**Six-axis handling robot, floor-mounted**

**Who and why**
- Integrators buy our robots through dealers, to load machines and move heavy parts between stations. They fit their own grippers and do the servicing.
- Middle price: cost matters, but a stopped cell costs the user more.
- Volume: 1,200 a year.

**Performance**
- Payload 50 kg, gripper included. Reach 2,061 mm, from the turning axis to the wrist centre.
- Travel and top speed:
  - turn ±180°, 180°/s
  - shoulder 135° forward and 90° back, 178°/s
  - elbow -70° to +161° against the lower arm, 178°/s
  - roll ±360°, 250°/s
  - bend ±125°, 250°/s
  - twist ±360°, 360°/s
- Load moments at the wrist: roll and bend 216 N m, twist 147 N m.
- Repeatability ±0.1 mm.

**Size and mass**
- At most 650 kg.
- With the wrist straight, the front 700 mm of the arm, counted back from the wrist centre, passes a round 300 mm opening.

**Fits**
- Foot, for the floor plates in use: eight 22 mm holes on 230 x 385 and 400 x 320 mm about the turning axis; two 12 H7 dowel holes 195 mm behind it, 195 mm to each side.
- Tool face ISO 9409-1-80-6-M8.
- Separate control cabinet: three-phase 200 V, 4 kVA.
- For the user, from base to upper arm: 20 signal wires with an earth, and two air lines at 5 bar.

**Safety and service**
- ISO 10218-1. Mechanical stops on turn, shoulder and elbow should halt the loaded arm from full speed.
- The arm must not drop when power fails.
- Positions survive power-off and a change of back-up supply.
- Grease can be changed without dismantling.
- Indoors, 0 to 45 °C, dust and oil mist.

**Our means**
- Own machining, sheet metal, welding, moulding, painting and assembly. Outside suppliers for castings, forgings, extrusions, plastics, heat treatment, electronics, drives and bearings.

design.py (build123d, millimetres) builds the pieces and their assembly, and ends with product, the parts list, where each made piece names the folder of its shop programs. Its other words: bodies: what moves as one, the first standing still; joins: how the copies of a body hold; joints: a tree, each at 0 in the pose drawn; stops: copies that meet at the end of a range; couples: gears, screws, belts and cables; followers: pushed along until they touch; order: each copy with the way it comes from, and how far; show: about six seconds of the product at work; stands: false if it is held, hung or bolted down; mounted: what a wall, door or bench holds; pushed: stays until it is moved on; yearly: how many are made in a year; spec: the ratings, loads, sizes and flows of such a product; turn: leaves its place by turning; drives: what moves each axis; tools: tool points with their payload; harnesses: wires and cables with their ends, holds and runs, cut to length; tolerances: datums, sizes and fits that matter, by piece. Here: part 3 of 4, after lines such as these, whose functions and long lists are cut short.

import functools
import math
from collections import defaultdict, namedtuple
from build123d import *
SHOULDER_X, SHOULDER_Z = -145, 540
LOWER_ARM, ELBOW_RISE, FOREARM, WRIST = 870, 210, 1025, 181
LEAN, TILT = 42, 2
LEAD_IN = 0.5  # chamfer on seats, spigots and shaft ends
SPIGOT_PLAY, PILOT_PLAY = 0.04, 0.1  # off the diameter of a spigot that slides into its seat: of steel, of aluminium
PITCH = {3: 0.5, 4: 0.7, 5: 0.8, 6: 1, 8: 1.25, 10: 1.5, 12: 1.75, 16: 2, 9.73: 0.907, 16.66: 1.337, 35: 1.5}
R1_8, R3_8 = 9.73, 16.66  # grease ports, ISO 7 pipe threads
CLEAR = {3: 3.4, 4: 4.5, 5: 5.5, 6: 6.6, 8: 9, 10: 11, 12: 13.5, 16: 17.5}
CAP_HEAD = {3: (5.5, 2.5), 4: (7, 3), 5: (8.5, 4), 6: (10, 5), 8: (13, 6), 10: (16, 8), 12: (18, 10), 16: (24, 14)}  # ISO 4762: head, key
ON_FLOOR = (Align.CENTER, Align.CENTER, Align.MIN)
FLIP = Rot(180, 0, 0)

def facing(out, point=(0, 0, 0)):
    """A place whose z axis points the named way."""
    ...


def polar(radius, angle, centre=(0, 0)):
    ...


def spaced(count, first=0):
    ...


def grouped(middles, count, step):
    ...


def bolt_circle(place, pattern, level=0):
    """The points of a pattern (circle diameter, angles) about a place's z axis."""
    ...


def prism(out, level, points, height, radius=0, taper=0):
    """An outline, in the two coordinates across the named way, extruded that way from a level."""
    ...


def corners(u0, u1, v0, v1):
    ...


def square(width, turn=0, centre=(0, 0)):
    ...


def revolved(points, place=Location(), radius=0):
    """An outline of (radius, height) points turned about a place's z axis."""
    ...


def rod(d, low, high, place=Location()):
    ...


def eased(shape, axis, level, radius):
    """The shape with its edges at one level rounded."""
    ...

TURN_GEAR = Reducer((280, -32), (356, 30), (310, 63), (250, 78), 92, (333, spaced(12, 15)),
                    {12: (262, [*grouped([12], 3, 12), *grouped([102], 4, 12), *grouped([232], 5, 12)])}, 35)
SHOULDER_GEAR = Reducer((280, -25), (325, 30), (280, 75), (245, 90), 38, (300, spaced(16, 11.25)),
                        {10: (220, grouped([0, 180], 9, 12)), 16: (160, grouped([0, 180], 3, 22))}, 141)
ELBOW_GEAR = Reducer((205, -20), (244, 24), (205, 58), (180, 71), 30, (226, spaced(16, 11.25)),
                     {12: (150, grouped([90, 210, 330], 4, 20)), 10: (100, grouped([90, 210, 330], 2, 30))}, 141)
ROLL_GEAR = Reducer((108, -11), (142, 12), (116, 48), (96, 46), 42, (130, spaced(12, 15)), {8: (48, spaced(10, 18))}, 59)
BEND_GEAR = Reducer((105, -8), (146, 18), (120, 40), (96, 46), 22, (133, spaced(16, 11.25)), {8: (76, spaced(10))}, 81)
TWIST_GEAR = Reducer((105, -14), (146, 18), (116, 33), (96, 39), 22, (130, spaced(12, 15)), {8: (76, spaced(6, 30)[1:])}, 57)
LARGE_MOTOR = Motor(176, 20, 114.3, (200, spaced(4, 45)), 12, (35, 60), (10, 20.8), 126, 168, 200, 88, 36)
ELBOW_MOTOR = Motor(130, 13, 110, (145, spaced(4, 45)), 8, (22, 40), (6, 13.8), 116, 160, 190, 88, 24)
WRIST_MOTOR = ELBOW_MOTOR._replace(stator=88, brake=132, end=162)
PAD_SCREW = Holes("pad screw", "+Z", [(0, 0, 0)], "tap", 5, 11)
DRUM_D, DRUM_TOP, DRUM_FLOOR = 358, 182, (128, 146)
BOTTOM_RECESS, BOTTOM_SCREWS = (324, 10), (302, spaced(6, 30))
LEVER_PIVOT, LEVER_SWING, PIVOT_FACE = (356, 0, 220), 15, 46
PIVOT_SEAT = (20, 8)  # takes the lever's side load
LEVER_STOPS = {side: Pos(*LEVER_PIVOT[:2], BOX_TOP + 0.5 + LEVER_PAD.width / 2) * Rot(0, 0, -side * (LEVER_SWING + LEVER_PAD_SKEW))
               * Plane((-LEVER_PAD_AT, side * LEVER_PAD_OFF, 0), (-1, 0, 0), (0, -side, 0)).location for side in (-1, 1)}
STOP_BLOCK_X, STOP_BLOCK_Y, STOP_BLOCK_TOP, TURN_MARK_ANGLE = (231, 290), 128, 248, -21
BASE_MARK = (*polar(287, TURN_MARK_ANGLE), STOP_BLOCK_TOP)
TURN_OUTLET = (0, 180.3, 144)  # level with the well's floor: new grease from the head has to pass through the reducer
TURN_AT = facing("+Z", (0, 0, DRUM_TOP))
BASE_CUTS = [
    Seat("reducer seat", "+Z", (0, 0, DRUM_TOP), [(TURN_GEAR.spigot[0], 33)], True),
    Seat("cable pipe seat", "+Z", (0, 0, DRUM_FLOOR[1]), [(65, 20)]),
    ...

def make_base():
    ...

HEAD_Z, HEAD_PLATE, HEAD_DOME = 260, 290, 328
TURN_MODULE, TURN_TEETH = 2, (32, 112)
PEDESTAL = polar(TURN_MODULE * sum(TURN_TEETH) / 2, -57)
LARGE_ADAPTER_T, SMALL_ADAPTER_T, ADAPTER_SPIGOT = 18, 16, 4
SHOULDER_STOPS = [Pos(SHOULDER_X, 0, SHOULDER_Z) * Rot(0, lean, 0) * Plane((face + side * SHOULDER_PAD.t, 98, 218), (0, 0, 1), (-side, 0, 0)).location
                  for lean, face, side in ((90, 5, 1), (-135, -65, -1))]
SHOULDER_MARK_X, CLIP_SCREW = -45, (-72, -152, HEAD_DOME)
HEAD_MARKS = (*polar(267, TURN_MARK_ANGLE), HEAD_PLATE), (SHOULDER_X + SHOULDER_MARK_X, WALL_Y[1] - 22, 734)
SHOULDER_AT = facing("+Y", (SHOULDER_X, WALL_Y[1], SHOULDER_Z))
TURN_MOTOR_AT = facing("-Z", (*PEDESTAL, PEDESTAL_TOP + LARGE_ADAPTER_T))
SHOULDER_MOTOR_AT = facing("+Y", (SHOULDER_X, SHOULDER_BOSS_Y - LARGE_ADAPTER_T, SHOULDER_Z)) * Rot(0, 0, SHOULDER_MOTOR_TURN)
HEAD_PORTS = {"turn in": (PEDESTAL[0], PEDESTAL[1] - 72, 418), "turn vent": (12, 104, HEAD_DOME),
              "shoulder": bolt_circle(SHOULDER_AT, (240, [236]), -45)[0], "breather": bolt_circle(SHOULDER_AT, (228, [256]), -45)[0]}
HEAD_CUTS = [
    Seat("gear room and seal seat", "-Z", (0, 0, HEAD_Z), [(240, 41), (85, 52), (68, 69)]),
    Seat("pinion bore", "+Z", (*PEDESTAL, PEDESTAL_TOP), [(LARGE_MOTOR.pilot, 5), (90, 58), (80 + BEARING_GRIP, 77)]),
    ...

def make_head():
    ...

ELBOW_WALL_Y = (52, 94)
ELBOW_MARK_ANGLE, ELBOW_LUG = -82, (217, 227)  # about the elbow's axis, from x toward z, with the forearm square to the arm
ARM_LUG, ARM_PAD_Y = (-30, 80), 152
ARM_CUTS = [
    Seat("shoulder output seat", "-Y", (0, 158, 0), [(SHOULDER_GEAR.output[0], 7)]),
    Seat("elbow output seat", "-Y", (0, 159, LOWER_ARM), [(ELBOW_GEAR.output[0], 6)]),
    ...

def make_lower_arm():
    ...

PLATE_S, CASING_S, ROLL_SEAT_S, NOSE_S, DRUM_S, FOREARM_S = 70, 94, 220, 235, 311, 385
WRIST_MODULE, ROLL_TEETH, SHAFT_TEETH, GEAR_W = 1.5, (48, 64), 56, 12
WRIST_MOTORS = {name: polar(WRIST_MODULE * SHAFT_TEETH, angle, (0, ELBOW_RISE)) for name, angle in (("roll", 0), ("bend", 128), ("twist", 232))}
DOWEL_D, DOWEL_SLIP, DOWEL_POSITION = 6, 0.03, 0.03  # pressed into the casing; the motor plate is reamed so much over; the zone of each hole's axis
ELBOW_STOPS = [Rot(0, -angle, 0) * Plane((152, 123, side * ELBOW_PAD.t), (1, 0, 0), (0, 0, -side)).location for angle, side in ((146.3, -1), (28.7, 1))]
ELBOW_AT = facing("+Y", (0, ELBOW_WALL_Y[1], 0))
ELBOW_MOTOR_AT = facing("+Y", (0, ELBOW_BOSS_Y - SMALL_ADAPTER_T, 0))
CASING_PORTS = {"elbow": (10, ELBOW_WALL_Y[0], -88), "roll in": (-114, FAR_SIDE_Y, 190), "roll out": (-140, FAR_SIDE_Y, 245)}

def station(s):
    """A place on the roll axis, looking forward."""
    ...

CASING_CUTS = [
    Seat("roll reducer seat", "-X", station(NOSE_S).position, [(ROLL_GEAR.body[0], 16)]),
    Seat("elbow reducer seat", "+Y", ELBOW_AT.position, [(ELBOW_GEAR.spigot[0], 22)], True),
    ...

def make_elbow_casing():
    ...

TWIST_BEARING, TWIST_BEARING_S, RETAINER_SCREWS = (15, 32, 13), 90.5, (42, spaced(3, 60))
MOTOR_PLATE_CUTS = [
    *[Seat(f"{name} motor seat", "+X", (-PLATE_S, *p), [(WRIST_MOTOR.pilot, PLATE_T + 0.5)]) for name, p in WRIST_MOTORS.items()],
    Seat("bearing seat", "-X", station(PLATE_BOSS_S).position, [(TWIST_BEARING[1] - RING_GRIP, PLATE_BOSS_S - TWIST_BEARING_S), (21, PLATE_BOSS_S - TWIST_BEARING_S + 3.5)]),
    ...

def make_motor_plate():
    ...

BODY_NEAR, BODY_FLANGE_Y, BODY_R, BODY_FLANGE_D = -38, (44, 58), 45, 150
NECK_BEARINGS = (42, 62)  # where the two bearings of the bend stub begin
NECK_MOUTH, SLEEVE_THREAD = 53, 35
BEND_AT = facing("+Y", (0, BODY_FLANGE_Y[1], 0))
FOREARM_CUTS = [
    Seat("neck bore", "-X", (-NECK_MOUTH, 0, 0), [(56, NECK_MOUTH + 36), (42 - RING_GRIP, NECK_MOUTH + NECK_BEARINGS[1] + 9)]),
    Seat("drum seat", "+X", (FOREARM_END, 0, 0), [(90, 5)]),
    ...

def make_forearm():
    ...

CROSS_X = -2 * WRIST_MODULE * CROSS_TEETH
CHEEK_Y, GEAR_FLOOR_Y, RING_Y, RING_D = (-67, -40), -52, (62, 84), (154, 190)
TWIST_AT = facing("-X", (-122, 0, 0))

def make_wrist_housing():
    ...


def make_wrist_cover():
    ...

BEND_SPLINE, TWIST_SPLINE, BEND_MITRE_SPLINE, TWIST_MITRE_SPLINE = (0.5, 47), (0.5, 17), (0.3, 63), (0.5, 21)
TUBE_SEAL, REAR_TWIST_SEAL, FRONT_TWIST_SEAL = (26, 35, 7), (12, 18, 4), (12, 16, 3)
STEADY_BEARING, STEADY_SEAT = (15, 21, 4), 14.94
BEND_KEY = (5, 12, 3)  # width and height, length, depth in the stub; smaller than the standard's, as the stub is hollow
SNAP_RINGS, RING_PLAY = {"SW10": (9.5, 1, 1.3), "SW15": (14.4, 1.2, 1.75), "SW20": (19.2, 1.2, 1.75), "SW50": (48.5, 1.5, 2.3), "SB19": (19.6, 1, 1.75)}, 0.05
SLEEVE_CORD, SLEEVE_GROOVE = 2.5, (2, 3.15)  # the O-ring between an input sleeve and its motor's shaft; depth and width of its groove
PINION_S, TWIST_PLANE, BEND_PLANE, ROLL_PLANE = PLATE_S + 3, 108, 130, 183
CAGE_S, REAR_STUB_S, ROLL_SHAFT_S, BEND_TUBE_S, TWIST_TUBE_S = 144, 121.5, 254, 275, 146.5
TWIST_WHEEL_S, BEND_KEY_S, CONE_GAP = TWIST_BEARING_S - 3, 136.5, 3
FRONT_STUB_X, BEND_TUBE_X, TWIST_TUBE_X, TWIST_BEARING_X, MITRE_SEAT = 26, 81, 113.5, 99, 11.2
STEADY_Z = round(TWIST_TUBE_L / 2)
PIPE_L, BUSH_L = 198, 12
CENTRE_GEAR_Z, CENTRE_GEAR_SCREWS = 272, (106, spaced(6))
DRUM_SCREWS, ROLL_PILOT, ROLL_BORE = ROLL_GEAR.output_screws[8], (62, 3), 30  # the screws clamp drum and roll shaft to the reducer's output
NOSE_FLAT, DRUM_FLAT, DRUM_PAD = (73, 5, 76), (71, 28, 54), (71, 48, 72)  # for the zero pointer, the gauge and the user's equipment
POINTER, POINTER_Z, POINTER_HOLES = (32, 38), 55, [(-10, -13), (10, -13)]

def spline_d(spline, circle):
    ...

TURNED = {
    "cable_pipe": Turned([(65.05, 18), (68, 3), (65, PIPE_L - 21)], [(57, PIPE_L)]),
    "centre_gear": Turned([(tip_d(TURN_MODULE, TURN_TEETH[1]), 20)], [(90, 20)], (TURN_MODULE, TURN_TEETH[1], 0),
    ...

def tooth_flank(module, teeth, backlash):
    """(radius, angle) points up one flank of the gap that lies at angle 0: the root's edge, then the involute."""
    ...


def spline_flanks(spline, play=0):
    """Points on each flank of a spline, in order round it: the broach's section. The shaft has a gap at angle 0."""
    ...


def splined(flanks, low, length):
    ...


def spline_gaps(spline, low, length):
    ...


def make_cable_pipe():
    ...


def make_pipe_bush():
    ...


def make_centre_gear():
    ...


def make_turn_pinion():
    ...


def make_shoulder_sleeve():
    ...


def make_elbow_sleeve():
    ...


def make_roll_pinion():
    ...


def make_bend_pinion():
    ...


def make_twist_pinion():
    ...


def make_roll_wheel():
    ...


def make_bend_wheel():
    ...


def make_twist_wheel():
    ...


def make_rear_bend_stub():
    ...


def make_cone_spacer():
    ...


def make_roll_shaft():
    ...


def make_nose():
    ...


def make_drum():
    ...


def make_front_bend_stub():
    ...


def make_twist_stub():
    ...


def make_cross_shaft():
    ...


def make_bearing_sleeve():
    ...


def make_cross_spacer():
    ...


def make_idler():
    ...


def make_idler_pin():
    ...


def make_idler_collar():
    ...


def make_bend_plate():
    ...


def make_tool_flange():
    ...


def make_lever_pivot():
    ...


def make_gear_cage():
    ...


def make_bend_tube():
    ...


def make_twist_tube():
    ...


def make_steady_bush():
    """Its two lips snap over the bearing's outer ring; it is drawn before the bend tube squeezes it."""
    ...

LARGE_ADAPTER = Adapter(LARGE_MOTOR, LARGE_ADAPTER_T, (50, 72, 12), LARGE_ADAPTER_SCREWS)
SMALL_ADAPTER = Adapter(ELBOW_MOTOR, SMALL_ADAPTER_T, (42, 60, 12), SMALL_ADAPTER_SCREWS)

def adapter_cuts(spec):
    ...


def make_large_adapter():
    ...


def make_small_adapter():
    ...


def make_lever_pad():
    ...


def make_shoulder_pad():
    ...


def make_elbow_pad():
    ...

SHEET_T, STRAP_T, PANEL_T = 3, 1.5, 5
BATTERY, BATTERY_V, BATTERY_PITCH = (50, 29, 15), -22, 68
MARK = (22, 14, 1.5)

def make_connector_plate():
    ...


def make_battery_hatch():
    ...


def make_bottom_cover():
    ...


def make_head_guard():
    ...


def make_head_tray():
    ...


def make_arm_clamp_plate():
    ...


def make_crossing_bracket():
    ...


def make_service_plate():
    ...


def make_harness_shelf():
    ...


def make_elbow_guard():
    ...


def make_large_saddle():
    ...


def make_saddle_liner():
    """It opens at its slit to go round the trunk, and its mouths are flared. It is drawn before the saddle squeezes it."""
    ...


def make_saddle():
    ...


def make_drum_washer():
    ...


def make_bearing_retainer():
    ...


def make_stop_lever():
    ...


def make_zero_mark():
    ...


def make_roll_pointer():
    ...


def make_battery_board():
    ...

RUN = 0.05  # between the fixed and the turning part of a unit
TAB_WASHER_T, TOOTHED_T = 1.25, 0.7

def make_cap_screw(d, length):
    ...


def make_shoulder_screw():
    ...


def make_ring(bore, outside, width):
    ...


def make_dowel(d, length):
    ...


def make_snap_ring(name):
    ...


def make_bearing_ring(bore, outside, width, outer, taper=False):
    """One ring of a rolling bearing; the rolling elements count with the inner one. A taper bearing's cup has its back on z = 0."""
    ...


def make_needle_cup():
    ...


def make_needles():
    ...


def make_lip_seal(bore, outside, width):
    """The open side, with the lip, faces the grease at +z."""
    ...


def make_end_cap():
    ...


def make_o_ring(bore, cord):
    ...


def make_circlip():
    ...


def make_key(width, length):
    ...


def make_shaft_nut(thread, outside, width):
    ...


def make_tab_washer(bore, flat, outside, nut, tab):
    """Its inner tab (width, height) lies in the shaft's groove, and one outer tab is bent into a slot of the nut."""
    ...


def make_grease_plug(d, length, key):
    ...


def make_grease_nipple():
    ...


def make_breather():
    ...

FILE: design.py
def make_battery():
    with BuildPart() as pack:
        Box(*BATTERY, align=ON_FLOOR)
        fillet(pack.edges(), 2)
    return pack.part


# A motor plug: diameter, socket diameter, height of the cable's axis, how far along +x the cable leaves (0: straight on).
Plug = namedtuple("Plug", "d socket height tail")
LARGE_ELBOW, LARGE_STRAIGHT, SMALL_ELBOW, ENCODER_ELBOW = Plug(46, 36, 66, 62), Plug(46, 36, 62, 0), Plug(31, 24, 28, 42), Plug(21, 15, 24, 26)
ENCODER_TALL, ENCODER_STRAIGHT = Plug(21, 15, 46, 26), Plug(21, 15, 40, 0)
PLUG_THREAD = 8


def make_plug(spec):
    r = 0.42 * spec.d
    with BuildPart() as plug:
        add(revolved([(0, 0), (spec.d / 2, 0, 1), (spec.d / 2, 0.36 * spec.d + 2, 1), (0, 0.36 * spec.d + 2)]))
        bend = 1.1 * r
        if spec.tail:
            add(rod(2 * r, 1, spec.height - bend))
            add(Solid.revolve(Face(Wire.make_circle(r - 0.5, Plane((0, 0, spec.height - bend)))), 90, Axis((bend, 0, spec.height - bend), (0, 1, 0))))
        end, start, length = (facing("+X", (0, 0, spec.height)), bend, spec.tail) if spec.tail else (Location(), 1, spec.height)
        add(revolved([(0, start), (r, start), (r, length - 1.3 * r), (1.12 * r, length - 1.3 * r), (1.12 * r, length - 0.5 * r, 1), (0.65 * r, length - 0.4 * r), (0.6 * r, length), (0, length)], end))
        add(rod(spec.socket, 0, PLUG_THREAD), mode=Mode.SUBTRACT)
    return plug.part


def power_socket(motor):
    """Where a power plug's mouth lies on a motor."""
    return facing("+X", (motor.width / 2 + (20 if motor.width > 150 else 2), 0, 12 - motor.stator))


def encoder_socket(motor):
    return facing("+X", (motor.cap / 2 + 5, 0, -(motor.brake + motor.end) / 2))


def make_motor_stator(motor):
    w, band = motor.width, 0.58 * motor.stator
    socket = power_socket(motor)
    with BuildPart() as stator:
        add([prism("-Z", 0, square(w), motor.flange, 0.1 * w), rod(motor.pilot - SPIGOT_PLAY, 0, 3), prism("-Z", -motor.flange, square(w - 10), band - motor.flange, 0.2 * w),
             prism("-Z", 8 - band, square(w - 3), 8, 0.2 * w), rod(w - 14, -motor.stator, -band)])
        for k, angle in enumerate(grouped(spaced(4, 45), 2, 32)):  # bosses of the through bolts; every second one has its head here
            place = facing("-Z", (*polar(0.5 * w, angle), -band - 6 * (k % 2)))
            add(rod(0.085 * w, motor.flange + place.position.Z, 0, place))
            if k % 2:
                add(place * make_cap_screw(motor.screw * 2 // 3, 5))
        for side in (-1, 1) * (motor is LARGE_MOTOR):  # posts for the lifting eyes
            post = [(-86, side * 28), (-86, side * 57), (-60, side * 57), (-78, side * 28)]
            add(prism("-Z", 1 - motor.flange, post, motor.brake - motor.flange - 4, 2))
            add(rod(8, -motor.end, 20 - motor.brake, Pos(-78, side * 48)), mode=Mode.SUBTRACT)
        add(prism("+X", w / 2 - 7, corners(-0.75 * motor.socket, 0.75 * motor.socket, socket.position.Z - 0.8 * motor.socket, socket.position.Z + 0.8 * motor.socket),
                  socket.position.X - w / 2 + 6, 4))
        add(prism("+X", w / 2 - 20, corners(-0.7 * motor.socket, 0.7 * motor.socket, -motor.stator, -band), 14))
        add(rod(motor.socket, -2, PLUG_THREAD, socket))
        for p in bolt_circle(Location(), motor.screws):
            add([rod(CLEAR[motor.screw], -motor.flange, 1, Pos(p)), rod(CAP_HEAD[motor.screw][0] + 8, -motor.end, -motor.flange, Pos(p))], mode=Mode.SUBTRACT)
        add([rod(0.5 * w + 1, 15 - motor.stator - RUN, RUN - 25), rod(motor.shaft[0] + 5 + 2 * RUN, -motor.end, 5),
             rod(motor.shaft[0] + 30, 1, 5)], mode=Mode.SUBTRACT)
    return stator.part


def make_motor_brake(motor):
    r = motor.width / 2 - 7.5
    with BuildPart() as brake:
        add(revolved([(0, -motor.stator), (r, -motor.stator), (r, -motor.brake, 12), (0, -motor.brake)]))
        with Locations((0, 0, -motor.brake)):
            with PolarLocations(r, round(motor.width / 4.4), 28, 310):  # between the cooling fins
                Box(2 * (r - motor.cap / 2 - 5), 0.028 * motor.width, 2 * (motor.brake - motor.stator - 6), mode=Mode.SUBTRACT)
        add([rod(motor.cap - 8, -motor.stator - 20, -motor.stator - 12), rod(motor.shaft[0] + 6, -motor.end, 0)], mode=Mode.SUBTRACT)
    return brake.part


def make_motor_encoder(motor):
    with BuildPart() as encoder:
        add(rod(motor.cap + 6, -motor.brake - 4, -motor.brake))
        add(eased(prism("-Z", -motor.brake, [polar(motor.cap / 2 + 2, angle) for angle in spaced(8, 22.5)], motor.end - motor.brake, 12, 8), Axis.Z, -motor.end, 4))
        add(prism("-Z", -motor.brake - 1, corners(10, motor.cap / 2 + 4, -15, 15), motor.end - motor.brake - 3, 3))
        add(rod(ENCODER_ELBOW.socket, -2, PLUG_THREAD, encoder_socket(motor)))
        for angle in spaced(4, 45):  # the cap's screws on their lugs
            place = facing("-Z", (*polar(motor.cap / 2 + 4, angle), -motor.brake - 4))
            add([rod(11, -4, 0, place), place * make_cap_screw(4, 3)])
        add(rod(motor.cap - 22, 4 - motor.end, -motor.brake), mode=Mode.SUBTRACT)
    return encoder.part


def make_motor_rotor(motor):
    """Shaft with its key, magnet drum, brake disc and code disc."""
    (d, length), (width, reach) = motor.shaft, motor.key
    with BuildPart() as rotor:
        add([revolved([(0, 0), (d / 2, 0), (d / 2, length - LEAD_IN), (d / 2 - LEAD_IN, length), (0, length)]), rod(d + 5, -motor.brake - 10, 3),
             rod(0.5 * motor.width, 15 - motor.stator, -25), rod(motor.cap - 10, -motor.stator - 19, -motor.stator - 13), rod(50, -motor.brake - 12, -motor.brake - 10)])
        add(prism("+Z", 7, corners(0, reach - 0.3, -width / 2, width / 2), length - 18))
        add(rod(8, length - 22, length), mode=Mode.SUBTRACT)
    return rotor.part


O_RING_CORD, O_RING_LEVEL, OUTPUT_THREAD, CROWN_R = 5.7, -10, 22, 143


def main_bearing(gear, gap):
    """The line along which a reducer's output runs in its case, from the input side on."""
    r, low, high = gear.output[0] / 2 + gap, gear.spigot[1], gear.body[1]
    lip = min((gear.spigot[0] - gear.output[0]) / 4, 6)
    if gap and gear is ROLL_GEAR:  # it has no bearing of its own: the roll shaft locates its output
        gap = 0.5
    return [(r, low + (not gap)), (r, 2 - gap), (r + lip, 2 - gap), (r + lip, high - 10 + gap), (r, high - 10 + gap), (r, high)]


def make_reducer_case(gear):
    (spigot, low), (flange, thick), (body, high) = gear.spigot, gear.flange, gear.body
    spigot, body = (spigot - SPIGOT_PLAY) / 2, (body - SPIGOT_PLAY) / 2
    with BuildPart() as case:
        add(revolved([(spigot - 1, low), (spigot, low + 1), (spigot, 0), (flange / 2, 0), (flange / 2, thick), (body, thick), (body, high - 1), (body - 1, high), *main_bearing(gear, RUN)[::-1]]))
        if spigot > 100:
            add(revolved(corners(gear.spigot[0] / 2 - 5, spigot + 1, O_RING_LEVEL - 3.75, O_RING_LEVEL + 3.75)), mode=Mode.SUBTRACT)
        if gear is TURN_GEAR:
            add(rod(2 * (CROWN_R + RUN), high - 10 - RUN, high), mode=Mode.SUBTRACT)
        add([rod(CLEAR[case_screw(gear)], -1, thick + 1, Pos(p)) for p in bolt_circle(Location(), gear.case_screws)], mode=Mode.SUBTRACT)
    return case.part


def case_screw(gear):
    return 12 if gear.flange[0] > 300 else 10 if gear.flange[0] > 200 else 6


def make_reducer_output(gear):
    r, top, line = (gear.output[0] - SPIGOT_PLAY) / 2, gear.output[1], main_bearing(gear, 0)
    crown = [(r, gear.body[1]), (r, top - LEAD_IN), (r - LEAD_IN, top)]
    inside = [(gear.bore / 2, top), (gear.bore / 2, line[0][1])]
    if gear is TURN_GEAR:
        line, inside = line[:4], [(gear.bore / 2, top - 1), inside[1]]
        crown = [(CROWN_R, line[-1][1]), (CROWN_R, top), (119.98, top), (119.98, top + 5), (62, top + 5), (62, top - 1)]
    elif gear is TWIST_GEAR:
        inside = [(24.99, top), (24.99, top + 4), (R1_8 / 2, top + 4), (R1_8 / 2, top - 6), (gear.bore / 2, top - 6), inside[1]]
    elif gear is ROLL_GEAR:
        crown = [crown[0], (r, top + ROLL_PILOT[1]), (ROLL_PILOT[0] / 2, top + ROLL_PILOT[1]), (ROLL_PILOT[0] / 2, top)]
        inside = [(ROLL_BORE / 2, top), (ROLL_BORE / 2, 21), (gear.bore / 2, 21), inside[1]]
    elif gear in (SHOULDER_GEAR, ELBOW_GEAR):
        inside = [inside[0], (gear.bore / 2, 2), (gear.bore / 2 + 10, 2), (gear.bore / 2 + 10, line[0][1])]
    with BuildPart() as output:
        add(revolved([*line, *crown, *inside]))
        for d, pattern in gear.output_screws.items():
            add([rod(d, top - OUTPUT_THREAD, top, Pos(p)) for p in bolt_circle(Location(), pattern)], mode=Mode.SUBTRACT)
        if gear not in (SHOULDER_GEAR, ELBOW_GEAR):  # the seat of the input's own bearing
            add(rod(gear.bore + 8, 6 - RUN, 16 + RUN), mode=Mode.SUBTRACT)
    return output.part


def make_reducer_input(gear):
    d = gear.bore - 2 * RUN
    with BuildPart() as shaft:
        if gear in (SHOULDER_GEAR, ELBOW_GEAR):  # a loose input gear, whose shank stands on the motor's shaft
            motor, low, seat = (LARGE_MOTOR, -45, 67) if gear is SHOULDER_GEAR else (ELBOW_MOTOR, -34, 58)
            shank = low + TURNED["shoulder_sleeve" if gear is SHOULDER_GEAR else "elbow_sleeve"].outer[0][1] - motor.shaft[1] + 3
            add([rod(motor.shaft[0], low, shank), rod(motor.shaft[0] + 8, shank, shank + 8), rod(gear.bore - 10, shank, seat), rod(gear.bore - 1, seat - 18, seat),
                 prism("+Z", low + 3, corners(0, motor.key[1] - 0.3, -motor.key[0] / 2, motor.key[0] / 2), shank - low - 6)])
            add(rod(CLEAR[8], low, seat), mode=Mode.SUBTRACT)
            return shaft.part
        add(rod(d + 8, 6, 16))
        if gear is TURN_GEAR:
            seat = CENTRE_GEAR_Z - DRUM_TOP
            add([rod(d, -20, seat), rod(120, seat - 12, seat), rod(90 - SPIGOT_PLAY, seat, seat + 8)])
            add([rod(67, -20, seat + 8), *[rod(6, seat - 12, seat, Pos(p)) for p in bolt_circle(Location(), CENTRE_GEAR_SCREWS)]], mode=Mode.SUBTRACT)
        elif gear is ROLL_GEAR:
            add([rod(d, -13, 19), rod(50, -13, -11), rod(40, -25, -13), prism("+Z", -24, corners(0, 22.5, -3, 3), 11)])
            add(rod(28, -25, 19), mode=Mode.SUBTRACT)
        else:  # a splined stub for the mitre gear
            mitre, apex = (BEND_MITRE, -BEND_AT.position.Y) if gear is BEND_GEAR else (TWIST_MITRE, TWIST_AT.position.X - CROSS_X)
            front, back = apex + mitre.seat[0] + 0.2, apex + mitre.seat[1] + SHIM
            add([rod(d, gear.spigot[1], 30), rod(mitre.bore + 6, back, gear.spigot[1] + 0.5), rod(mitre.bore, back - MITRE_PILOT, back), rod(spline_d(mitre.spline, "tip"), front, back)])
            add([rod(mitre.screw, front, front + 14), spline_gaps(mitre.spline, front, back - MITRE_PILOT - front)], mode=Mode.SUBTRACT)
    return shaft.part


# The mitre gears are cut and lapped in pairs by a gear maker. Their Zerol teeth only ever push them apart; these are drawn straight
# A mitre gear's origin is its cone's apex. seat: where its bore begins and ends; it is splined but for a plain pilot at the back.
Mitre = namedtuple("Mitre", "module teeth face bore spline seat hub recess screw")
BEND_MITRE = Mitre(2, 25, 10, 20, BEND_MITRE_SPLINE, (28.5, 41.5), 26.5, 27, 8)
TWIST_MITRE = Mitre(1.5, 20, 6.5, 12, TWIST_MITRE_SPLINE, (11, 24.5), 17, 15, 4)
SHIM, MITRE_PILOT, MITRE_BACKLASH = 0.5, 3.5, 0.05  # each gear's shim is chosen to give the pair this backlash


def make_mitre_gear(spec):
    cone, virtual = spec.module * spec.teeth / math.sqrt(2), spec.teeth * math.sqrt(2)
    toe = 1 - spec.face / cone

    def on_back_cone(height, share=1):
        return share * (cone + height) / math.sqrt(2), share * (cone - height) / math.sqrt(2)

    flank = tooth_flank(spec.module, virtual, MITRE_BACKLASH / 2)
    flank = [flank[0], flank[1], flank[3], flank[4], (flank[5][0] + 0.1, flank[5][1] + 0.12)]
    ends = [Wire.make_polygon([(*polar(on_back_cone(r - cone, share)[0], side * a * math.sqrt(2)), on_back_cone(r - cone, share)[1])
                               for side in (1, -1) for r, a in flank[::side]]) for share in (toe - 0.03, 1.03)]
    bore, pilot = spline_d(spec.spline, "bore") / 2, spec.seat[1] - MITRE_PILOT
    heel, inner = on_back_cone(-2 * spec.module), on_back_cone(-2 * spec.module, toe)
    with BuildPart() as gear:
        add(revolved([(spec.bore / 2, pilot), (bore, pilot), (bore, spec.seat[0]), (spec.recess / 2, spec.seat[0]), (spec.recess / 2, inner[1]), inner, on_back_cone(spec.module, toe), on_back_cone(spec.module),
                      heel, (heel[0] - 2, spec.seat[1] - 7), (spec.hub / 2, spec.seat[1] - 7), (spec.hub / 2, spec.seat[1]), (spec.bore / 2, spec.seat[1])]))
        gap = Solid.make_loft(ends, ruled=True)
        add([Rot(0, 0, angle) * gap for angle in spaced(spec.teeth)], mode=Mode.SUBTRACT)
        add(splined(spline_flanks(spec.spline), spec.seat[0], spec.seat[1] - spec.seat[0]), mode=Mode.SUBTRACT)
    return gear.part

# ================================================================ the product: pieces, their places, and the order of assembly
# Cap screws are of grade 12.9. They and the bearing sleeves go in with locking compound; plugs, motor pilots and the flat joints
# of the grease rooms take liquid gasket. The rooms are filled to four fifths. Compound, gasket and grease are not drawn
ARM = Pos(SHOULDER_X, 0, SHOULDER_Z) * Rot(0, LEAN, 0)
UPPER = Pos((ARM * Pos(0, 0, LOWER_ARM)).position) * Rot(0, TILT, 0)
HAND = UPPER * Pos(-FOREARM, 0, ELBOW_RISE)
BLUE, BLACK, GUARD_BLACK = "#1f6fd6 paint", "#1c1b1e paint", "#35343a paint"
PIECES, MAKERS, PLACES, BODIES, JOINS = {}, {}, defaultdict(list), defaultdict(list), []


def made(name, maker, material, finish, **more):
    MAKERS[name] = maker
    PIECES[name] = {"folder": maker.__name__.removeprefix("make_"), "material": material, "finish": finish, **more}
    return name


def bought(name, what, maker, *sizes, **more):
    MAKERS[name] = functools.partial(maker, *sizes)
    PIECES[name] = {"bought": what, **more}
    return name


def thread(d, place, low, high, male=False, pitch=None):
    return {"male": male, "d": d, "pitch": pitch or PITCH[d], "from": point(place, 0, 0, low), "to": point(place, 0, 0, high)}


def point(place, x=0, y=0, z=0):
    return [round(v, 4) for v in (place * Pos(x, y, z)).position]


def way(place, x=0, y=0, z=1):
    return [round(v, 6) for v in ((place * Pos(x, y, z)).position - place.position).normalized()]


def up(place, z):
    return place * Pos(0, 0, z)


def copy_of(piece, body, place):
    PLACES[piece].append(place)
    BODIES[body].append(f"{piece}-{len(PLACES[piece])}")
    return BODIES[body][-1]


def mouths(frame, cuts, name):
    """The places, facing out, at which screws bear in or over the named holes."""
    holes = next(c for c in cuts if c.name == name)
    return [frame * up(facing(holes.out, p), -holes.sink[1] if holes.sink else 0) for p in holes.points]


def round_about(place, pattern, level):
    return [place * Pos(*polar(pattern[0] / 2, angle), level) for angle in pattern[1]]


def meshed(driver, driver_teeth, place, teeth):
    """The place, turned about its z axis until its gear's teeth stand in the driver's gaps. Mitre gears share their origin."""
    def toward(a, b):
        there = (a.inverse() * up(b, 1)).position
        return math.degrees(math.atan2(there.Y, there.X))
    turn = toward(place, driver) - (0.5 - toward(driver, place) * driver_teeth / 360) * 360 / teeth
    return place * Rot(0, 0, turn % (360 / teeth))


class Bench:
    """A row of assembly steps. Each piece comes in along the z axis of its place: from +z, or from -z with a negative travel."""

    def __init__(self, name=None):
        self.name, self.steps = name, []

    def step(self, names, place, travel):
        self.steps.append({"put": names, **({"from": way(place, z=travel), "travel": abs(travel)} if self.steps else {})})

    def put(self, piece, body, place, travel=60, along=None, **joins):
        name = copy_of(piece, body, place)
        self.step([name], along or place, travel)
        JOINS.extend([name, other, kind] for kind, other in joins.items())
        return name

    def put_all(self, piece, body, places, travel=60, **joins):
        names = [copy_of(piece, body, place) for place in places]
        self.step(names, places[0], travel)
        JOINS.extend([name, other, kind] for name in names for kind, other in joins.items())
        return names

    def put_unit(self, parts, place, travel=60):
        names = [copy_of(piece, body, place * (turn[0] if turn else Location())) for piece, body, *turn in parts]
        self.step(names, place, travel)
        return names

    def put_group(self, bench, place, travel):
        self.steps.append({"group": bench.name, "steps": bench.steps})
        self.step(["@" + bench.name], place, travel)

    def screws(self, d, length, body, places, painted=False):
        name = bought(f"{'Painted screw' if painted else 'Screw'} M{d}x{length}", f"ISO4762 M{d}x{length}", make_cap_screw, d, length, finish=BLUE if painted else "zinc steel")
        return self.put_all(name, body, places, length + 10)

    def bearing(self, code, place, travel, outer, inner):
        """outer, inner: the body of each ring and the copy that it is pressed in or on; a ring that floats has none."""
        bore, outside, width, grams = BEARINGS[code]
        taper = code.startswith("32")
        kind = "single-row tapered roller" if taper else "double-row angular contact ball" if code.startswith("30") else "single-row deep groove ball"
        what = f"{kind} bearing {code} (bore {bore}, outside {outside}, width {width}{', sealed' * (code in SEALED)})"
        rings = [bought(f"Bearing {code} {side} ring", what, make_bearing_ring, bore, outside, width, side == "outer", taper,
                        material="bearing steel 100Cr6", finish="ground steel", grams=grams / 2) for side in ("outer", "inner")]
        names = self.put_unit([(rings[0], outer[0]), (rings[1], inner[0])], place, travel)
        JOINS.extend([name, seat[1], "press"] for name, seat in zip(names, (outer, inner)) if seat[1])

    def seal(self, sizes, body, place, travel, housing, rubber="NBR"):
        """Seals on shafts that run at motor speed are of FKM."""
        # The rubber of lip and rim is drawn as it sits, without its oversize
        label = " x ".join(map(str, sizes))
        name = bought(f"Lip seal {sizes[0]}x{sizes[1]}", f"rotary shaft seal {label}, type A, {rubber.lower()}", make_lip_seal, *sizes,
                      material=f"rubber {rubber}", finish="black rubber", grams=round((sizes[1] ** 2 - sizes[0] ** 2) * sizes[2] / 750, 1))
        return self.put(name, body, place, travel, press=housing)

    def snap_ring(self, ring, body, place, travel, seat):
        groove, thick, _ = SNAP_RINGS[ring]
        name = bought(f"Snap ring {ring}", f"snap ring {ring} x {thick:g}, groove {groove:g}", make_snap_ring, ring, material="spring steel", finish="blackened steel", flexible=True)
        self.put(name, body, place, travel, snap=seat)

    def plug(self, d, body, place, painted=False):
        size, length, key = ("R1/8", 8, 5) if d == R1_8 else ("R3/8", 10, 8)
        name = bought(f"{'Painted' if painted else 'Small' if d == R1_8 else 'Large'} grease plug", f"taper screw plug DIN906 {size}, steel, hexagon socket {key}", make_grease_plug, d, length, key,
                      material="steel", finish=BLUE if painted else "zinc steel", threads=[thread(d, Location(), 0, -length, True)])
        self.put(name, body, up(place, 1), 25)

    def mark(self, body, place, on):
        """The two marks of an axis are stuck on tick to tick, while it stands at its measured zero."""
        self.put("Zero mark", body, place, 10, glue=on)


BEARINGS = {"6010": (50, 80, 16, 260), "32913": (65, 90, 17, 320), "32005": (25, 47, 15, 110), "3002": (*TWIST_BEARING, 45), "6702": (*STEADY_BEARING, 3.4),
            "6004": (20, 42, 12, 69), "6905": (25, 42, 9, 42), "6808": (40, 52, 7, 33), "6901": (12, 24, 6, 11), "6800": (10, 19, 5, 5)}  # bore, outside, width, grams
SEALED = ("6905", "6800", "6702")  # the first keeps the wrist's grease out of the forearm; the others run in the dry
GEAR_STEEL, SHAFT_STEEL, CAST_ALLOY, BAR_ALLOY = "case-hardening steel 16MnCr5", "alloy steel 42CrMo4", "aluminium A356", "aluminium 6061-T6"
for material, finish, makers in [
    ("cast iron", BLUE, [make_base]),
    ("ductile iron", BLUE, [make_head, make_lower_arm]),
    (CAST_ALLOY, BLUE, [make_elbow_casing, make_motor_plate, make_forearm, make_wrist_housing, make_wrist_cover]),
    (BAR_ALLOY, BLUE, [make_nose, make_drum, make_bend_plate, make_large_adapter, make_small_adapter]),
    (BAR_ALLOY, "aluminium", [make_gear_cage]),
    (SHAFT_STEEL, "steel", [make_centre_gear, make_turn_pinion, make_roll_pinion, make_bend_pinion, make_twist_pinion, make_roll_wheel, make_bend_wheel,
                            make_twist_wheel, make_cross_shaft, make_idler]),  # bought tempered to about 30 HRC, and nitrided
    (GEAR_STEEL, "steel", [make_twist_stub, make_shoulder_sleeve, make_elbow_sleeve]),
    (SHAFT_STEEL, "steel", [make_roll_shaft, make_rear_bend_stub, make_front_bend_stub, make_bearing_sleeve, make_idler_pin, make_twist_tube]),
    ("steel C45", "steel", [make_idler_collar, make_cable_pipe]),
    ("steel C45", "zinc steel", [make_tool_flange, make_lever_pivot]),
    ("structural steel S355", "steel", [make_bend_tube]),
    (SHAFT_STEEL, "zinc steel", [make_stop_lever]),
    ("rubber NBR", "black rubber", [make_steady_bush, make_saddle_liner]),
    ("rubber PU", "black rubber", [make_lever_pad, make_shoulder_pad, make_elbow_pad]),  # 95 Shore A
    ("steel DC01", GUARD_BLACK, [make_connector_plate, make_battery_hatch, make_bottom_cover, make_head_guard, make_head_tray, make_arm_clamp_plate,
                                 make_crossing_bracket, make_service_plate, make_harness_shelf, make_elbow_guard, make_large_saddle, make_saddle]),
    ("aluminium 5052-H32", "aluminium", [make_zero_mark, make_roll_pointer]),
    ("FR4", "green", [make_battery_board]),
    ("steel C45", "steel", [make_cross_spacer, make_cone_spacer, make_drum_washer, make_bearing_retainer]),
    ("acetal (POM)", "black plastic", [make_pipe_bush]),
]:
    for maker in makers:
        folder = maker.__name__.removeprefix("make_")
        piece = made(folder.replace("_", " ").capitalize(), maker, material, finish)
        if folder in TURNED and TURNED[folder].thread:
            size, lead, first, last = TURNED[folder].thread
            PIECES[piece]["threads"] = [thread(size, Location(), first, last, True, lead)]
for piece, across in (("Forearm", 0), ("Wrist housing", CROSS_X)):
    PIECES[piece]["threads"] = [thread(SLEEVE_THREAD, facing("+Y", (across, BODY_NEAR, 0)), 3, 13)]


def reducer(name, what, gear, kilograms, bodies, painted=True):
    """The three parts of a reducer, each with the body that carries it: case, output, input."""
    tapped = [thread(d, place, 0, -OUTPUT_THREAD) for d, pattern in gear.output_screws.items() for place in round_about(Location(), pattern, gear.output[1])]
    shaft, tapped = [], tapped + [thread(R1_8, Pos(0, 0, gear.output[1]), 4, -6)] * (gear is TWIST_GEAR)
    if gear is TURN_GEAR:
        shaft = [thread(6, place, 0, -12) for place in round_about(Location(), CENTRE_GEAR_SCREWS, CENTRE_GEAR_Z - DRUM_TOP)]
    elif gear in (BEND_GEAR, TWIST_GEAR):
        mitre, apex = (BEND_MITRE, -BEND_AT.position.Y) if gear is BEND_GEAR else (TWIST_MITRE, TWIST_AT.position.X - CROSS_X)
        shaft = [thread(mitre.screw, Pos(0, 0, apex + mitre.seat[0] + 0.2), 0, 14)]
    parts = [("case", make_reducer_case, BLUE if painted else "steel", []), ("output", make_reducer_output, "steel", tapped), ("input", make_reducer_input, "steel", shaft)]
    return [(bought(f"{name} reducer {part}", f"{what}, {gear.ratio}:1", maker, gear, material="steel", finish=finish, grams=1000 * kg, threads=threads), body)
            for (part, maker, finish, threads), kg, body in zip(parts, kilograms, bodies)]


def servo(name, what, motor, kilograms, body, rotor, encoder_turn=0):
    """The four parts of a servo motor."""
    what = f"AC servo motor 200 V {what} with shaft seal, 24 V spring brake and absolute encoder"
    parts = [("stator", make_motor_stator, 0.58, [thread(motor.socket, power_socket(motor), 0, PLUG_THREAD, True, 1.5)], body, 0),
             ("rotor", make_motor_rotor, 0.24, [thread(8, Pos(0, 0, motor.shaft[1]), 0, -22)], rotor, 0), ("brake", make_motor_brake, 0.16, [], body, 0),
             ("encoder", make_motor_encoder, 0.02, [thread(ENCODER_ELBOW.socket, encoder_socket(motor), 0, PLUG_THREAD, True, 1)], body, encoder_turn)]
    return [(bought(f"{name} motor {part}", what, maker, motor, material="steel", finish="steel" if part == "rotor" else BLACK, grams=round(1000 * kilograms * share),
                    threads=threads), on, Rot(0, 0, turn)) for part, maker, share, threads, on, turn in parts]


def mitre_gear(spec):
    return bought("Bend mitre gear" if spec is BEND_MITRE else "Twist mitre gear", f"hardened and lapped Zerol mitre bevel gear, module {spec.module}, {spec.teeth} teeth, splined bore {spec.bore}",
                  make_mitre_gear, spec, material=GEAR_STEEL, finish="ground steel")


def shim(spec):
    outside = {12: 18, 20: 28}[spec.bore]
    return bought(f"Shim {spec.bore}x{outside}", f"shim ring DIN 988 {spec.bore} x {outside} x {SHIM}", make_ring, spec.bore + 0.1, outside, SHIM, material="spring steel", finish="steel")


def fix_mitre(bench, spec, body, place, shaft):
    """A mitre gear is drawn onto its spline and against its shim by a washer and a screw."""
    bench.put(shim(spec), body, up(place, spec.seat[1]), -30)
    name = bench.put(mitre_gear(spec), body, place, -30, press=shaft)
    d, thick = spec.screw, spec.screw / 4
    washer = bought(f"Washer M{d}", f"large or penny washer ISO7093 M{d}, {3 * d} x {thick:g}, zinc steel", make_ring, 1.06 * d, 3 * d, thick, material="steel", finish="zinc steel")
    bench.put(washer, body, up(place, spec.seat[0]) * FLIP, 20)
    bench.screws(d, 8 + d // 2, body, [up(place, spec.seat[0] - thick) * FLIP])
    return name


def stop_pad(on, pad, body, place):
    """The abutment takes the blow; the screw only keeps the pad on it."""
    name = on.put(pad, body, place, 20)
    on.put(bought("Shoulder screw", "shoulder screw 6 x 10, M5, ISO 7379, 12.9", make_shoulder_screw, material="steel", finish="blackened steel",
                  threads=[thread(PAD_SCREW.d, Location(), 0, -9.5, True)]), body, place, 75 if pad == "Shoulder pad" else 55)
    return name


O_RINGS = {d: bought(f"O-ring G{d - 10}", f"ORING {d - 10.7:g}x{O_RING_CORD}", make_o_ring, d - 10.7, O_RING_CORD, material="rubber NBR", finish="black rubber") for d in (280, 205)}
# Each motor is wound to reach its top speed on 200 V: rated current, top speed in rpm, and the wire for that current.
WINDINGS = {"turn": (22, 3800, "AWG10"), "shoulder": (31, 4300, "10 mm2"), "elbow": (17, 4300, "4 mm2"), **dict.fromkeys(WRIST_MOTORS, (6.5, 3700, "AWG18"))}
MOTORS = {}  # each axis's motor: place, sizes, copies, and how its encoder is turned
line = Bench()

# ---- base and axis 1
base = line.put("Base", "base", Location())
pipe = line.put("Cable pipe", "base", Pos(0, 0, DRUM_FLOOR[0]), 140, press=base)
line.put("Pipe bush", "base", facing("-Z", (0, 0, DRUM_FLOOR[0] + BUSH_L)), 150, press=pipe)
line.put("Bottom cover", "base", Pos(0, 0, BOTTOM_RECESS[1] - SHEET_T), -30)
line.screws(6, 12, "base", [up(p, SHEET_T) for p in mouths(Location(), BASE_CUTS, "bottom cover screws")])
lever_pads = [stop_pad(line, "Lever pad", "base", place) for place in LEVER_STOPS.values()]
bench = Bench("turn reducer")
turn_reducer = bench.put_unit(reducer("Turn", "hollow cycloidal reducer 1960 N m", TURN_GEAR, (24, 29, 3), ("base", "head", "centre gear")), TURN_AT)
bench.put(O_RINGS[280], "base", up(TURN_AT, O_RING_LEVEL), -40, press=turn_reducer[0])
centre_gear_at = Pos(0, 0, CENTRE_GEAR_Z)
centre_gear = bench.put("Centre gear", "centre gear", centre_gear_at)
bench.screws(6, 30, "centre gear", round_about(centre_gear_at, CENTRE_GEAR_SCREWS, 20))
line.put_group(bench, TURN_AT, 200)
line.screws(12, 50, "base", round_about(TURN_AT, TURN_GEAR.case_screws, TURN_GEAR.flange[1]), True)
lever_at = Pos(LEVER_PIVOT) * Rot(0, 0, -12)
lever = line.put("Stop lever", "stop lever", lever_at)
line.put("Lever pivot", "base", up(Pos(LEVER_PIVOT), -PIVOT_SEAT[1]))
line.screws(10, 40, "base", [up(Pos(LEVER_PIVOT), 14)])
line.plug(R3_8, "base", facing("+Y", TURN_OUTLET))
line.mark("base", Pos(BASE_MARK) * Rot(0, 0, 90 + TURN_MARK_ANGLE), base)
bench = Bench("head")
head = bench.put("Head", "head", Location())
bench.seal((65, 85, 10), "head", facing("-Z", (0, 0, HEAD_Z + 52)), 100, head)
line.put_group(bench, TURN_AT, 150)
line.screws(12, 75, "head", mouths(Location(), HEAD_CUTS, "output screws"), True)
line.put("Pipe bush", "base", Pos(0, 0, DRUM_FLOOR[0] + PIPE_L - BUSH_L), 30, press=pipe)
line.plug(R3_8, "head", Pos(HEAD_PORTS["turn vent"]))  # open only at the first filling
line.put(bought("Grease nipple", "grease nipple DIN 71412 A R1/8", make_grease_nipple, material="steel", finish="zinc steel", threads=[thread(R1_8, Location(), 0, -7, True)]),
         "head", facing("-Y", HEAD_PORTS["turn in"]), 30)
line.plug(R3_8, "head", facing("-Y", HEAD_PORTS["shoulder"]))
line.put(bought("Breather", "air breather R1/8", make_breather, material="brass", finish="nickel", grams=15, threads=[thread(R1_8, Location(), 0, -8, True)]),
         "head", facing("-Y", HEAD_PORTS["breather"]), 30)
line.screws(12, 40, "head", [up(place, 20) for place in mouths(Location(), HEAD_CUTS, "near fork pad screws")])  # left in for the fork-lift brackets
line.mark("head", Pos(HEAD_MARKS[0]) * Rot(0, 0, 90 + TURN_MARK_ANGLE), head)
line.mark("head", facing("-Y", HEAD_MARKS[1]), head)


def motor_group(axis, name, what, motor, kilograms, body, place, rotor_at=None, encoder_turn=0):
    """A bench with the motor on it; its rotor stands as rotor_at does."""
    bench = Bench(f"{axis} motor")
    amps, rpm, _ = WINDINGS[axis]
    parts = servo(name, f"{what} {amps} A, top speed {rpm} rpm,", motor, kilograms, body, f"{axis} rotor", encoder_turn)
    parts[1] = (*parts[1][:2], place.inverse() * (rotor_at or place))
    MOTORS[axis] = place, motor, bench.put_unit(parts, place), encoder_turn
    return bench


def motor_screws(place, motor):
    return [p * FLIP for p in round_about(place, motor.screws, -motor.flange)]


pinion_at = meshed(centre_gear_at, TURN_TEETH[1], Pos(*PEDESTAL, CENTRE_GEAR_Z - 2), TURN_TEETH[0])
bench = motor_group("turn", "Turn", "3 kW", LARGE_MOTOR, 20, "head", TURN_MOTOR_AT, up(pinion_at, 210) * FLIP, 40)
aside = Bench("turn adapter")
adapter = aside.put("Large adapter", "head", TURN_MOTOR_AT)
aside.seal(LARGE_ADAPTER.seal, "head", up(TURN_MOTOR_AT, LARGE_ADAPTER_T + ADAPTER_SPIGOT - 13), 30, adapter, "FKM")
bench.put_group(aside, TURN_MOTOR_AT, 80)
aside = Bench("turn pinion")
turn_pinion = aside.put("Turn pinion", "turn rotor", pinion_at)
aside.bearing("6010", up(pinion_at, 116), 110, ("head", None), ("turn rotor", turn_pinion))  # its outer ring slides into the head
aside.snap_ring("SW50", "turn rotor", up(pinion_at, 132), 90, turn_pinion)
bench.put_group(aside, TURN_MOTOR_AT, 80)
bench.screws(8, 80, "turn rotor", [up(pinion_at, 88) * FLIP])
line.put_group(bench, TURN_MOTOR_AT, -500)
line.screws(12, 65, "head", motor_screws(TURN_MOTOR_AT, LARGE_MOTOR))


# ---- axes 2 and 3 are built alike
def main_reducer(on, axis, what, gear, kilograms, place, body, output_body, length):
    bench = Bench(f"{axis} reducer")
    names = bench.put_unit(reducer(axis.capitalize(), what, gear, kilograms, (body, output_body, f"{axis} rotor"))[:2], place)
    bench.put(O_RINGS[gear.spigot[0]], body, up(place, O_RING_LEVEL), -40, press=names[0])
    on.put_group(bench, place, 200)
    on.screws(case_screw(gear), length, body, round_about(place, gear.case_screws, gear.flange[1]))
    return names


def main_motor(on, axis, what, kilograms, spec, place, reducer_at, body, lengths):
    """lengths: of the central screw, the motor's screws and the adapter's."""
    aside = Bench(f"{axis} adapter")
    adapter = aside.put("Large adapter" if spec is LARGE_ADAPTER else "Small adapter", body, place)
    aside.seal(spec.seal, body, up(place, spec.thickness + ADAPTER_SPIGOT - 13), 30, adapter, "FKM")
    on.put_group(aside, place, -260)
    on.screws(6, lengths[2], body, mouths(place, adapter_cuts(spec), "holding screws"))
    bench = motor_group(axis, axis.capitalize(), what, spec.motor, kilograms, body, place)
    aside, (_, groove, width), shaft = Bench(f"{axis} sleeve"), TURNED[f"{axis}_sleeve"].grooves[0], spec.motor.shaft[0]
    sleeve = aside.put(f"{axis.capitalize()} sleeve", f"{axis} rotor", up(place, 3))
    ring = bought(f"O-ring {shaft - 0.5:g}x{SLEEVE_CORD}", f"ORING {shaft - 0.5:g}x{SLEEVE_CORD}", make_o_ring, shaft - 0.5, SLEEVE_CORD, material="rubber NBR", finish="black rubber")
    aside.put(ring, f"{axis} rotor", up(place, 3 + groove + width / 2), 50, press=sleeve)
    bench.put_group(aside, place, 80)
    gear = bench.put(f"{axis.capitalize()} reducer input", f"{axis} rotor", up(place, (reducer_at.position - place.position).length))
    bench.screws(8, lengths[0], f"{axis} rotor", [up(place, spec.motor.shaft[1] + lengths[0] - 18)])
    on.put_group(bench, place, -400)
    on.screws(spec.motor.screw, lengths[1], body, motor_screws(place, spec.motor))
    return gear


shoulder_reducer = main_reducer(line, "shoulder", "cycloidal reducer 3136 N m", SHOULDER_GEAR, (17, 26.5, 0.7), SHOULDER_AT, "head", "lower arm", 65)
for place in SHOULDER_STOPS:
    stop_pad(line, "Shoulder pad", "head", place)
lower_arm = line.put("Lower arm", "lower arm", ARM, 200, SHOULDER_AT)
line.screws(10, 40, "lower arm", mouths(ARM, ARM_CUTS, "shoulder M10 screws"))
line.screws(16, 45, "lower arm", mouths(ARM, ARM_CUTS, "shoulder M16 screws"))
PLACES["Shoulder reducer output"][0] = SHOULDER_AT * Rot(0, 0, LEAN)
for place in mouths(ARM, ARM_CUTS, "grease ports"):
    line.plug(R3_8, "lower arm", place)
line.mark("lower arm", ARM * facing("-Y", (SHOULDER_MARK_X, ARM_LUG[1], 220)), lower_arm)
line.mark("lower arm", ARM * facing("-Y", (0, ARM_PAD_Y, LOWER_ARM)) * Rot(0, 0, ELBOW_MARK_ANGLE - 90) * Pos(0, 168), lower_arm)
shoulder_input = main_motor(line, "shoulder", "3.7 kW", 23, LARGE_ADAPTER, SHOULDER_MOTOR_AT, SHOULDER_AT, "head", (130, 65, 20))

# ---- the elbow casing with the wrist's gearbox, on a bench
upper = Bench("upper arm")
casing = upper.put("Elbow casing", "casing", UPPER)
elbow_reducer = main_reducer(upper, "elbow", "cycloidal reducer 1225 N m", ELBOW_GEAR, (7, 10.5, 0.3), UPPER * ELBOW_AT, "casing", "lower arm", 50)
PLACES["Elbow reducer output"][0] = ARM * Pos(0, 0, LOWER_ARM) * ELBOW_AT
for place in ELBOW_STOPS:
    stop_pad(upper, "Elbow pad", "casing", UPPER * place)
upper.plug(R1_8, "casing", UPPER * facing("-Y", CASING_PORTS["elbow"]))
upper.plug(R1_8, "casing", UPPER * facing("+Y", CASING_PORTS["roll in"]))
upper.plug(R3_8, "casing", UPPER * facing("+Y", CASING_PORTS["roll out"]))
upper.mark("casing", UPPER * facing("-Y", (0, ELBOW_WALL_Y[0], 0)) * Rot(0, 0, ELBOW_MARK_ANGLE - 90) * Pos(0, 140), casing)
elbow_input = main_motor(upper, "elbow", "2 kW", 11, SMALL_ADAPTER, UPPER * ELBOW_MOTOR_AT, UPPER * ELBOW_AT, "casing", (110, 55, 30))


def on_axis(s):
    return UPPER * station(s)


SHAFT_NUTS = {5: (25, 1.5, 38, 7, 32, 42, (4.8, 2)), 13: (65, 2, 85, 12, 79, 92, (7.8, 2.5))}  # DIN 981: thread, pitch, outside, width; DIN 5406: flat, outside, tab


def shaft_nut(bench, size, body, s):
    """A nut and its tab washer, which bear forward at a station."""
    d, pitch, outside, width, flat, rim, tab = SHAFT_NUTS[size]
    washer = bought(f"Tab washer MB{size}", f"tab washer MB{size} to DIN 5406", make_tab_washer, d + 0.1, flat, rim, outside, tab, material="steel", finish="steel")
    nut = bought(f"Lock nut KM{size}", f"bearing lock nut KM{size}, M{d} x {pitch}", make_shaft_nut, d, outside, width, material="steel", finish="steel",
                 threads=[thread(d, Location(), 0, width, pitch=pitch)])
    bench.put(washer, body, on_axis(s) * FLIP)
    bench.put(nut, body, on_axis(s - TAB_WASHER_T - width), -60)


bench = Bench("nose")
nose = bench.put("Nose", "casing", on_axis(NOSE_S))
bench.bearing("32913", on_axis(NOSE_S + 100), 60, ("casing", nose), ("forearm", "Roll shaft-1"))
bench.seal((75, 90, 8), "casing", on_axis(NOSE_S + 126) * FLIP, -30, nose)
bench.put("Roll shaft", "forearm", on_axis(ROLL_SHAFT_S), 160)
bench.bearing("32913", on_axis(NOSE_S + 58) * FLIP, 80, ("casing", nose), ("forearm", "Roll shaft-1"))
shaft_nut(bench, 13, "forearm", NOSE_S + 41)  # set to no play; the drum's screws shorten the shaft by 0.04, which is the preload
bench.seal(TUBE_SEAL, "forearm", on_axis(ROLL_SHAFT_S + TUBE_SEAL[2]) * FLIP, 40, "Roll shaft-1", "FKM")
bench.plug(R1_8, "casing", mouths(on_axis(NOSE_S), TURNED["nose"].holes, "grease port")[0])
bench.put("Roll pointer", "casing", on_axis(NOSE_S) * facing("-X", (-NOSE_FLAT[0], 0, POINTER_Z)) * Rot(0, 0, 180), 10)
bench.screws(4, 8, "casing", [up(p, MARK[2]) for p in mouths(on_axis(NOSE_S), TURNED["nose"].holes, "pointer screws")])
upper.put_group(bench, on_axis(0), 60)
bench = Bench("roll reducer")
roll_at = on_axis(ROLL_SEAT_S - ROLL_GEAR.flange[1])
roll_reducer = bench.put_unit(reducer("Roll", "hollow cycloidal reducer kit 250 N m with floating output", ROLL_GEAR, (1.8, 2.3, 0.3), ("casing", "forearm", "roll wheel"), False), roll_at)
roll_wheel = bench.put("Roll wheel", "roll wheel", on_axis(ROLL_PLANE), -30, press=roll_reducer[2])
upper.put_group(bench, roll_at, -420)
bench = Bench("gear cage")
cage = bench.put("Gear cage", "casing", on_axis(CAGE_S))
bench.bearing("32005", on_axis(CAGE_S + 15 + CONE_GAP), 60, ("casing", cage), ("bend shaft", "Rear bend stub-1"))
rear_stub = bench.put("Rear bend stub", "bend shaft", on_axis(REAR_STUB_S), 100)
bench.put("Cone spacer", "bend shaft", on_axis(CAGE_S + 15), -60)
bench.bearing("32005", on_axis(CAGE_S + 15) * FLIP, 60, ("casing", cage), ("bend shaft", rear_stub))
bench.put(bought("Bend wheel key", "parallel key DIN6885 A {0} x {0} x {1}, steel C45".format(*BEND_KEY), make_key, *BEND_KEY[:2], material="steel C45", finish="steel"),
          "bend shaft", on_axis(BEND_KEY_S) * facing("+X", (25 / 2 - BEND_KEY[2], 0, 0)) * Rot(0, 0, 90), 20)
bend_wheel = bench.put("Bend wheel", "bend shaft", on_axis(BEND_PLANE), -40, press=rear_stub)
shaft_nut(bench, 5, "bend shaft", BEND_PLANE)
bench.seal(REAR_TWIST_SEAL, "bend shaft", on_axis(REAR_STUB_S + 5) * FLIP, 20, rear_stub, "FKM")
upper.put_group(bench, roll_at, -400)
upper.screws(6, 45, "casing", [p * FLIP for p in round_about(roll_at, ROLL_GEAR.case_screws, -5)])
upper.put_all(bought("Dowel", f"ISO2338 {DOWEL_D}x20", make_dowel, DOWEL_D, 20), "casing", [up(p, -10) for p in mouths(UPPER, CASING_CUTS, "dowel holes")], 30, press=casing)
bench = Bench("motor plate")
motor_plate = bench.put("Motor plate", "casing", UPPER)
aside = Bench("twist wheel")
twist_wheel = aside.put("Twist wheel", "twist shaft", on_axis(TWIST_WHEEL_S))
aside.put("Bearing retainer", "casing", on_axis(TWIST_BEARING_S + TWIST_BEARING[2]), -30)
aside.bearing("3002", on_axis(TWIST_BEARING_S), -30, ("casing", motor_plate), ("twist shaft", twist_wheel))
aside.snap_ring("SW15", "twist shaft", on_axis(TWIST_BEARING_S) * FLIP, 30, twist_wheel)
bench.put_group(aside, roll_at, 50)
bench.screws(4, 30, "casing", mouths(UPPER, MOTOR_PLATE_CUTS, "retainer screws"))
upper.put_group(bench, roll_at, -280)
upper.screws(6, 30, "casing", mouths(UPPER, MOTOR_PLATE_CUTS, "rim screws"))
for axis, plane, wheel_teeth, length in (("roll", ROLL_PLANE, ROLL_TEETH[1], 65), ("bend", BEND_PLANE, SHAFT_TEETH, 50), ("twist", TWIST_PLANE, SHAFT_TEETH, 25)):
    seat = UPPER * facing("-X", (-PLATE_S, *WRIST_MOTORS[axis]))
    spec = TURNED[f"{axis}_pinion"]
    rotor_at = meshed(on_axis(plane), wheel_teeth, seat, spec.teeth[1])
    bench = motor_group(axis, "Wrist", "0.9 kW", WRIST_MOTOR, 7.5, "casing", seat * Rot(0, 0, -90 if axis == "roll" else 180), rotor_at)
    bench.put(f"{axis.capitalize()} pinion", f"{axis} rotor", up(rotor_at, PINION_S - PLATE_S))
    bench.screws(8, length, f"{axis} rotor", [up(rotor_at, WRIST_MOTOR.shaft[1] + spec.inner[1][1])])
    upper.put_group(bench, seat, -350)
    upper.screws(8, 25, "casing", motor_screws(seat, WRIST_MOTOR))
line.put_group(upper, SHOULDER_AT, -300)
line.screws(12, 30, "lower arm", mouths(ARM, ARM_CUTS, "elbow M12 screws"))
line.screws(10, 30, "lower arm", mouths(ARM, ARM_CUTS, "elbow M10 screws"))
drum = line.put("Drum", "forearm", on_axis(DRUM_S), 100)
line.screws(8, 8, "forearm", mouths(on_axis(DRUM_S), TURNED["drum"].holes, "pad screw"))
line.put("Drum washer", "forearm", on_axis(FOREARM_S + 4), 20)
line.screws(8, 150, "forearm", [up(p, SHEET_T) for p in mouths(on_axis(DRUM_S), TURNED["drum"].holes, "shaft screws")])
# From here on the roll axis points up: the tubes stand plumb on their rear stubs, and the wrist unit is lowered over them with the brakes released.
# Their sliding splines are packed with molybdenum paste.
bend_tube = line.put("Bend tube", "bend shaft", on_axis(BEND_TUBE_S), 150)
bench = Bench("twist tube")
twist_tube = bench.put("Twist tube", "twist shaft", on_axis(TWIST_TUBE_S))
steady_at = on_axis(TWIST_TUBE_S + STEADY_Z) * FLIP
bench.bearing("6702", steady_at, 400, ("bend shaft", None), ("twist shaft", None))
JOINS.append(["Bearing 6702 inner ring-1", twist_tube, "glue"])
bench.put("Steady bush", "bend shaft", up(steady_at, STEADY_BEARING[2] / 2), 400, snap="Bearing 6702 outer ring-1", press=bend_tube)
line.put_group(bench, on_axis(0), 870)

# ---- forearm and wrist, on a bench
hand = Bench("wrist unit")
forearm = hand.put("Forearm", "forearm", HAND)
NECK = HAND * facing("+X")
bench = Bench("neck cartridge")
front_stub = bench.put("Front bend stub", "bend shaft", up(NECK, FRONT_STUB_X))
bench.bearing("6004", up(NECK, NECK_BEARINGS[0]), -50, ("forearm", forearm), ("bend shaft", front_stub))
bench.bearing("6905", up(NECK, NECK_BEARINGS[1]), 50, ("forearm", forearm), ("bend shaft", front_stub))
bench.seal(FRONT_TWIST_SEAL, "bend shaft", up(NECK, FRONT_STUB_X + 15) * FLIP, 30, front_stub, "FKM")
what = "caged needle roller bearing with drawn cup HK1210 (bore 12, outside 16, width 10)"
cup, _ = bench.put_unit([(bought("Needle bearing cup", what, make_needle_cup, material="steel", finish="steel", grams=2.6), "bend shaft"),
                         (bought("Needle bearing needles", what, make_needles, material="bearing steel 100Cr6", finish="steel", grams=2), "twist shaft")], up(NECK, FRONT_STUB_X + 1.5), -30)
JOINS.append([cup, front_stub, "press"])
twist_stub = bench.put("Twist stub", "twist shaft", up(NECK, MITRE_SEAT), -130)
bench.bearing("6800", up(NECK, TWIST_BEARING_X), 50, ("bend shaft", front_stub), ("twist shaft", twist_stub))  # it alone locates the twist stub
bench.snap_ring("SB19", "bend shaft", up(NECK, TWIST_BEARING_X + 5), 50, front_stub)
bench.snap_ring("SW10", "twist shaft", up(NECK, TWIST_BEARING_X + 5), 50, twist_stub)
bench.put(shim(BEND_MITRE), "bend shaft", up(NECK, BEND_MITRE.seat[1]), -50)
hand.put_group(bench, NECK, -210)
hand.put(bought("Circlip", "bore circlip DIN 472 42 x 1.75, groove 44.5 x 1.85", make_circlip, material="spring steel", finish="blackened steel", grams=5.4, flexible=True),
         "forearm", up(NECK, NECK_BEARINGS[0] - 1.8), -130, snap=forearm)
bend_pinion = hand.put(mitre_gear(BEND_MITRE), "bend shaft", NECK, -130, press=front_stub)
hand.snap_ring("SW20", "bend shaft", up(NECK, BEND_MITRE.seat[0]) * FLIP, 130, front_stub)
twist_pinion = fix_mitre(hand, TWIST_MITRE, "twist shaft", NECK, twist_stub)
hand.put(bought("End cap", "rubber-covered sealing cap 56 x 7, nbr", make_end_cap, material="rubber NBR", finish="black rubber", grams=22),
         "forearm", up(NECK, -28) * FLIP, press=forearm)
hand.screws(8, 8, "forearm", mouths(HAND, FOREARM_CUTS, "pad screws")[1:])
NEAR = HAND * facing("-Y")
housing = hand.put("Wrist housing", "wrist", HAND, -200, NECK)
bend_input_at = meshed(NECK, BEND_MITRE.teeth, HAND * facing("+Y"), BEND_MITRE.teeth)
bench = Bench("bend reducer")
parts = reducer("Bend", "cycloidal reducer 245 N m", BEND_GEAR, (1.7, 2.4, 0.2), ("forearm", "wrist", "bend input"))
bend_reducer = bench.put_unit([*parts[:2], (*parts[2], (HAND * facing("+Y")).inverse() * bend_input_at)], HAND * BEND_AT)
bend_gear = fix_mitre(bench, BEND_MITRE, "bend input", bend_input_at, bend_reducer[2])
hand.put_group(bench, HAND * BEND_AT, 100)
hand.screws(6, 30, "forearm", round_about(HAND * BEND_AT, BEND_GEAR.case_screws, BEND_GEAR.flange[1]))
plate_at = HAND * facing("+Y", (0, RING_Y[1] - 3, 0))
hand.put("Bend plate", "wrist", plate_at)
hand.screws(8, 25, "wrist", mouths(plate_at, TURNED["bend_plate"].holes, "output screws"), True)
hand.screws(6, 25, "wrist", mouths(plate_at, TURNED["bend_plate"].holes, "ring screws"), True)
hand.plug(R1_8, "wrist", up(plate_at, 33))
hand.seal((40, 52, 5), "wrist", up(NEAR, -CHEEK_Y[1]), 50, housing)
hand.bearing("6808", up(NEAR, -GEAR_FLOOR_Y - 7), 40, ("wrist", housing), ("forearm", None))  # the first sleeve slides through it
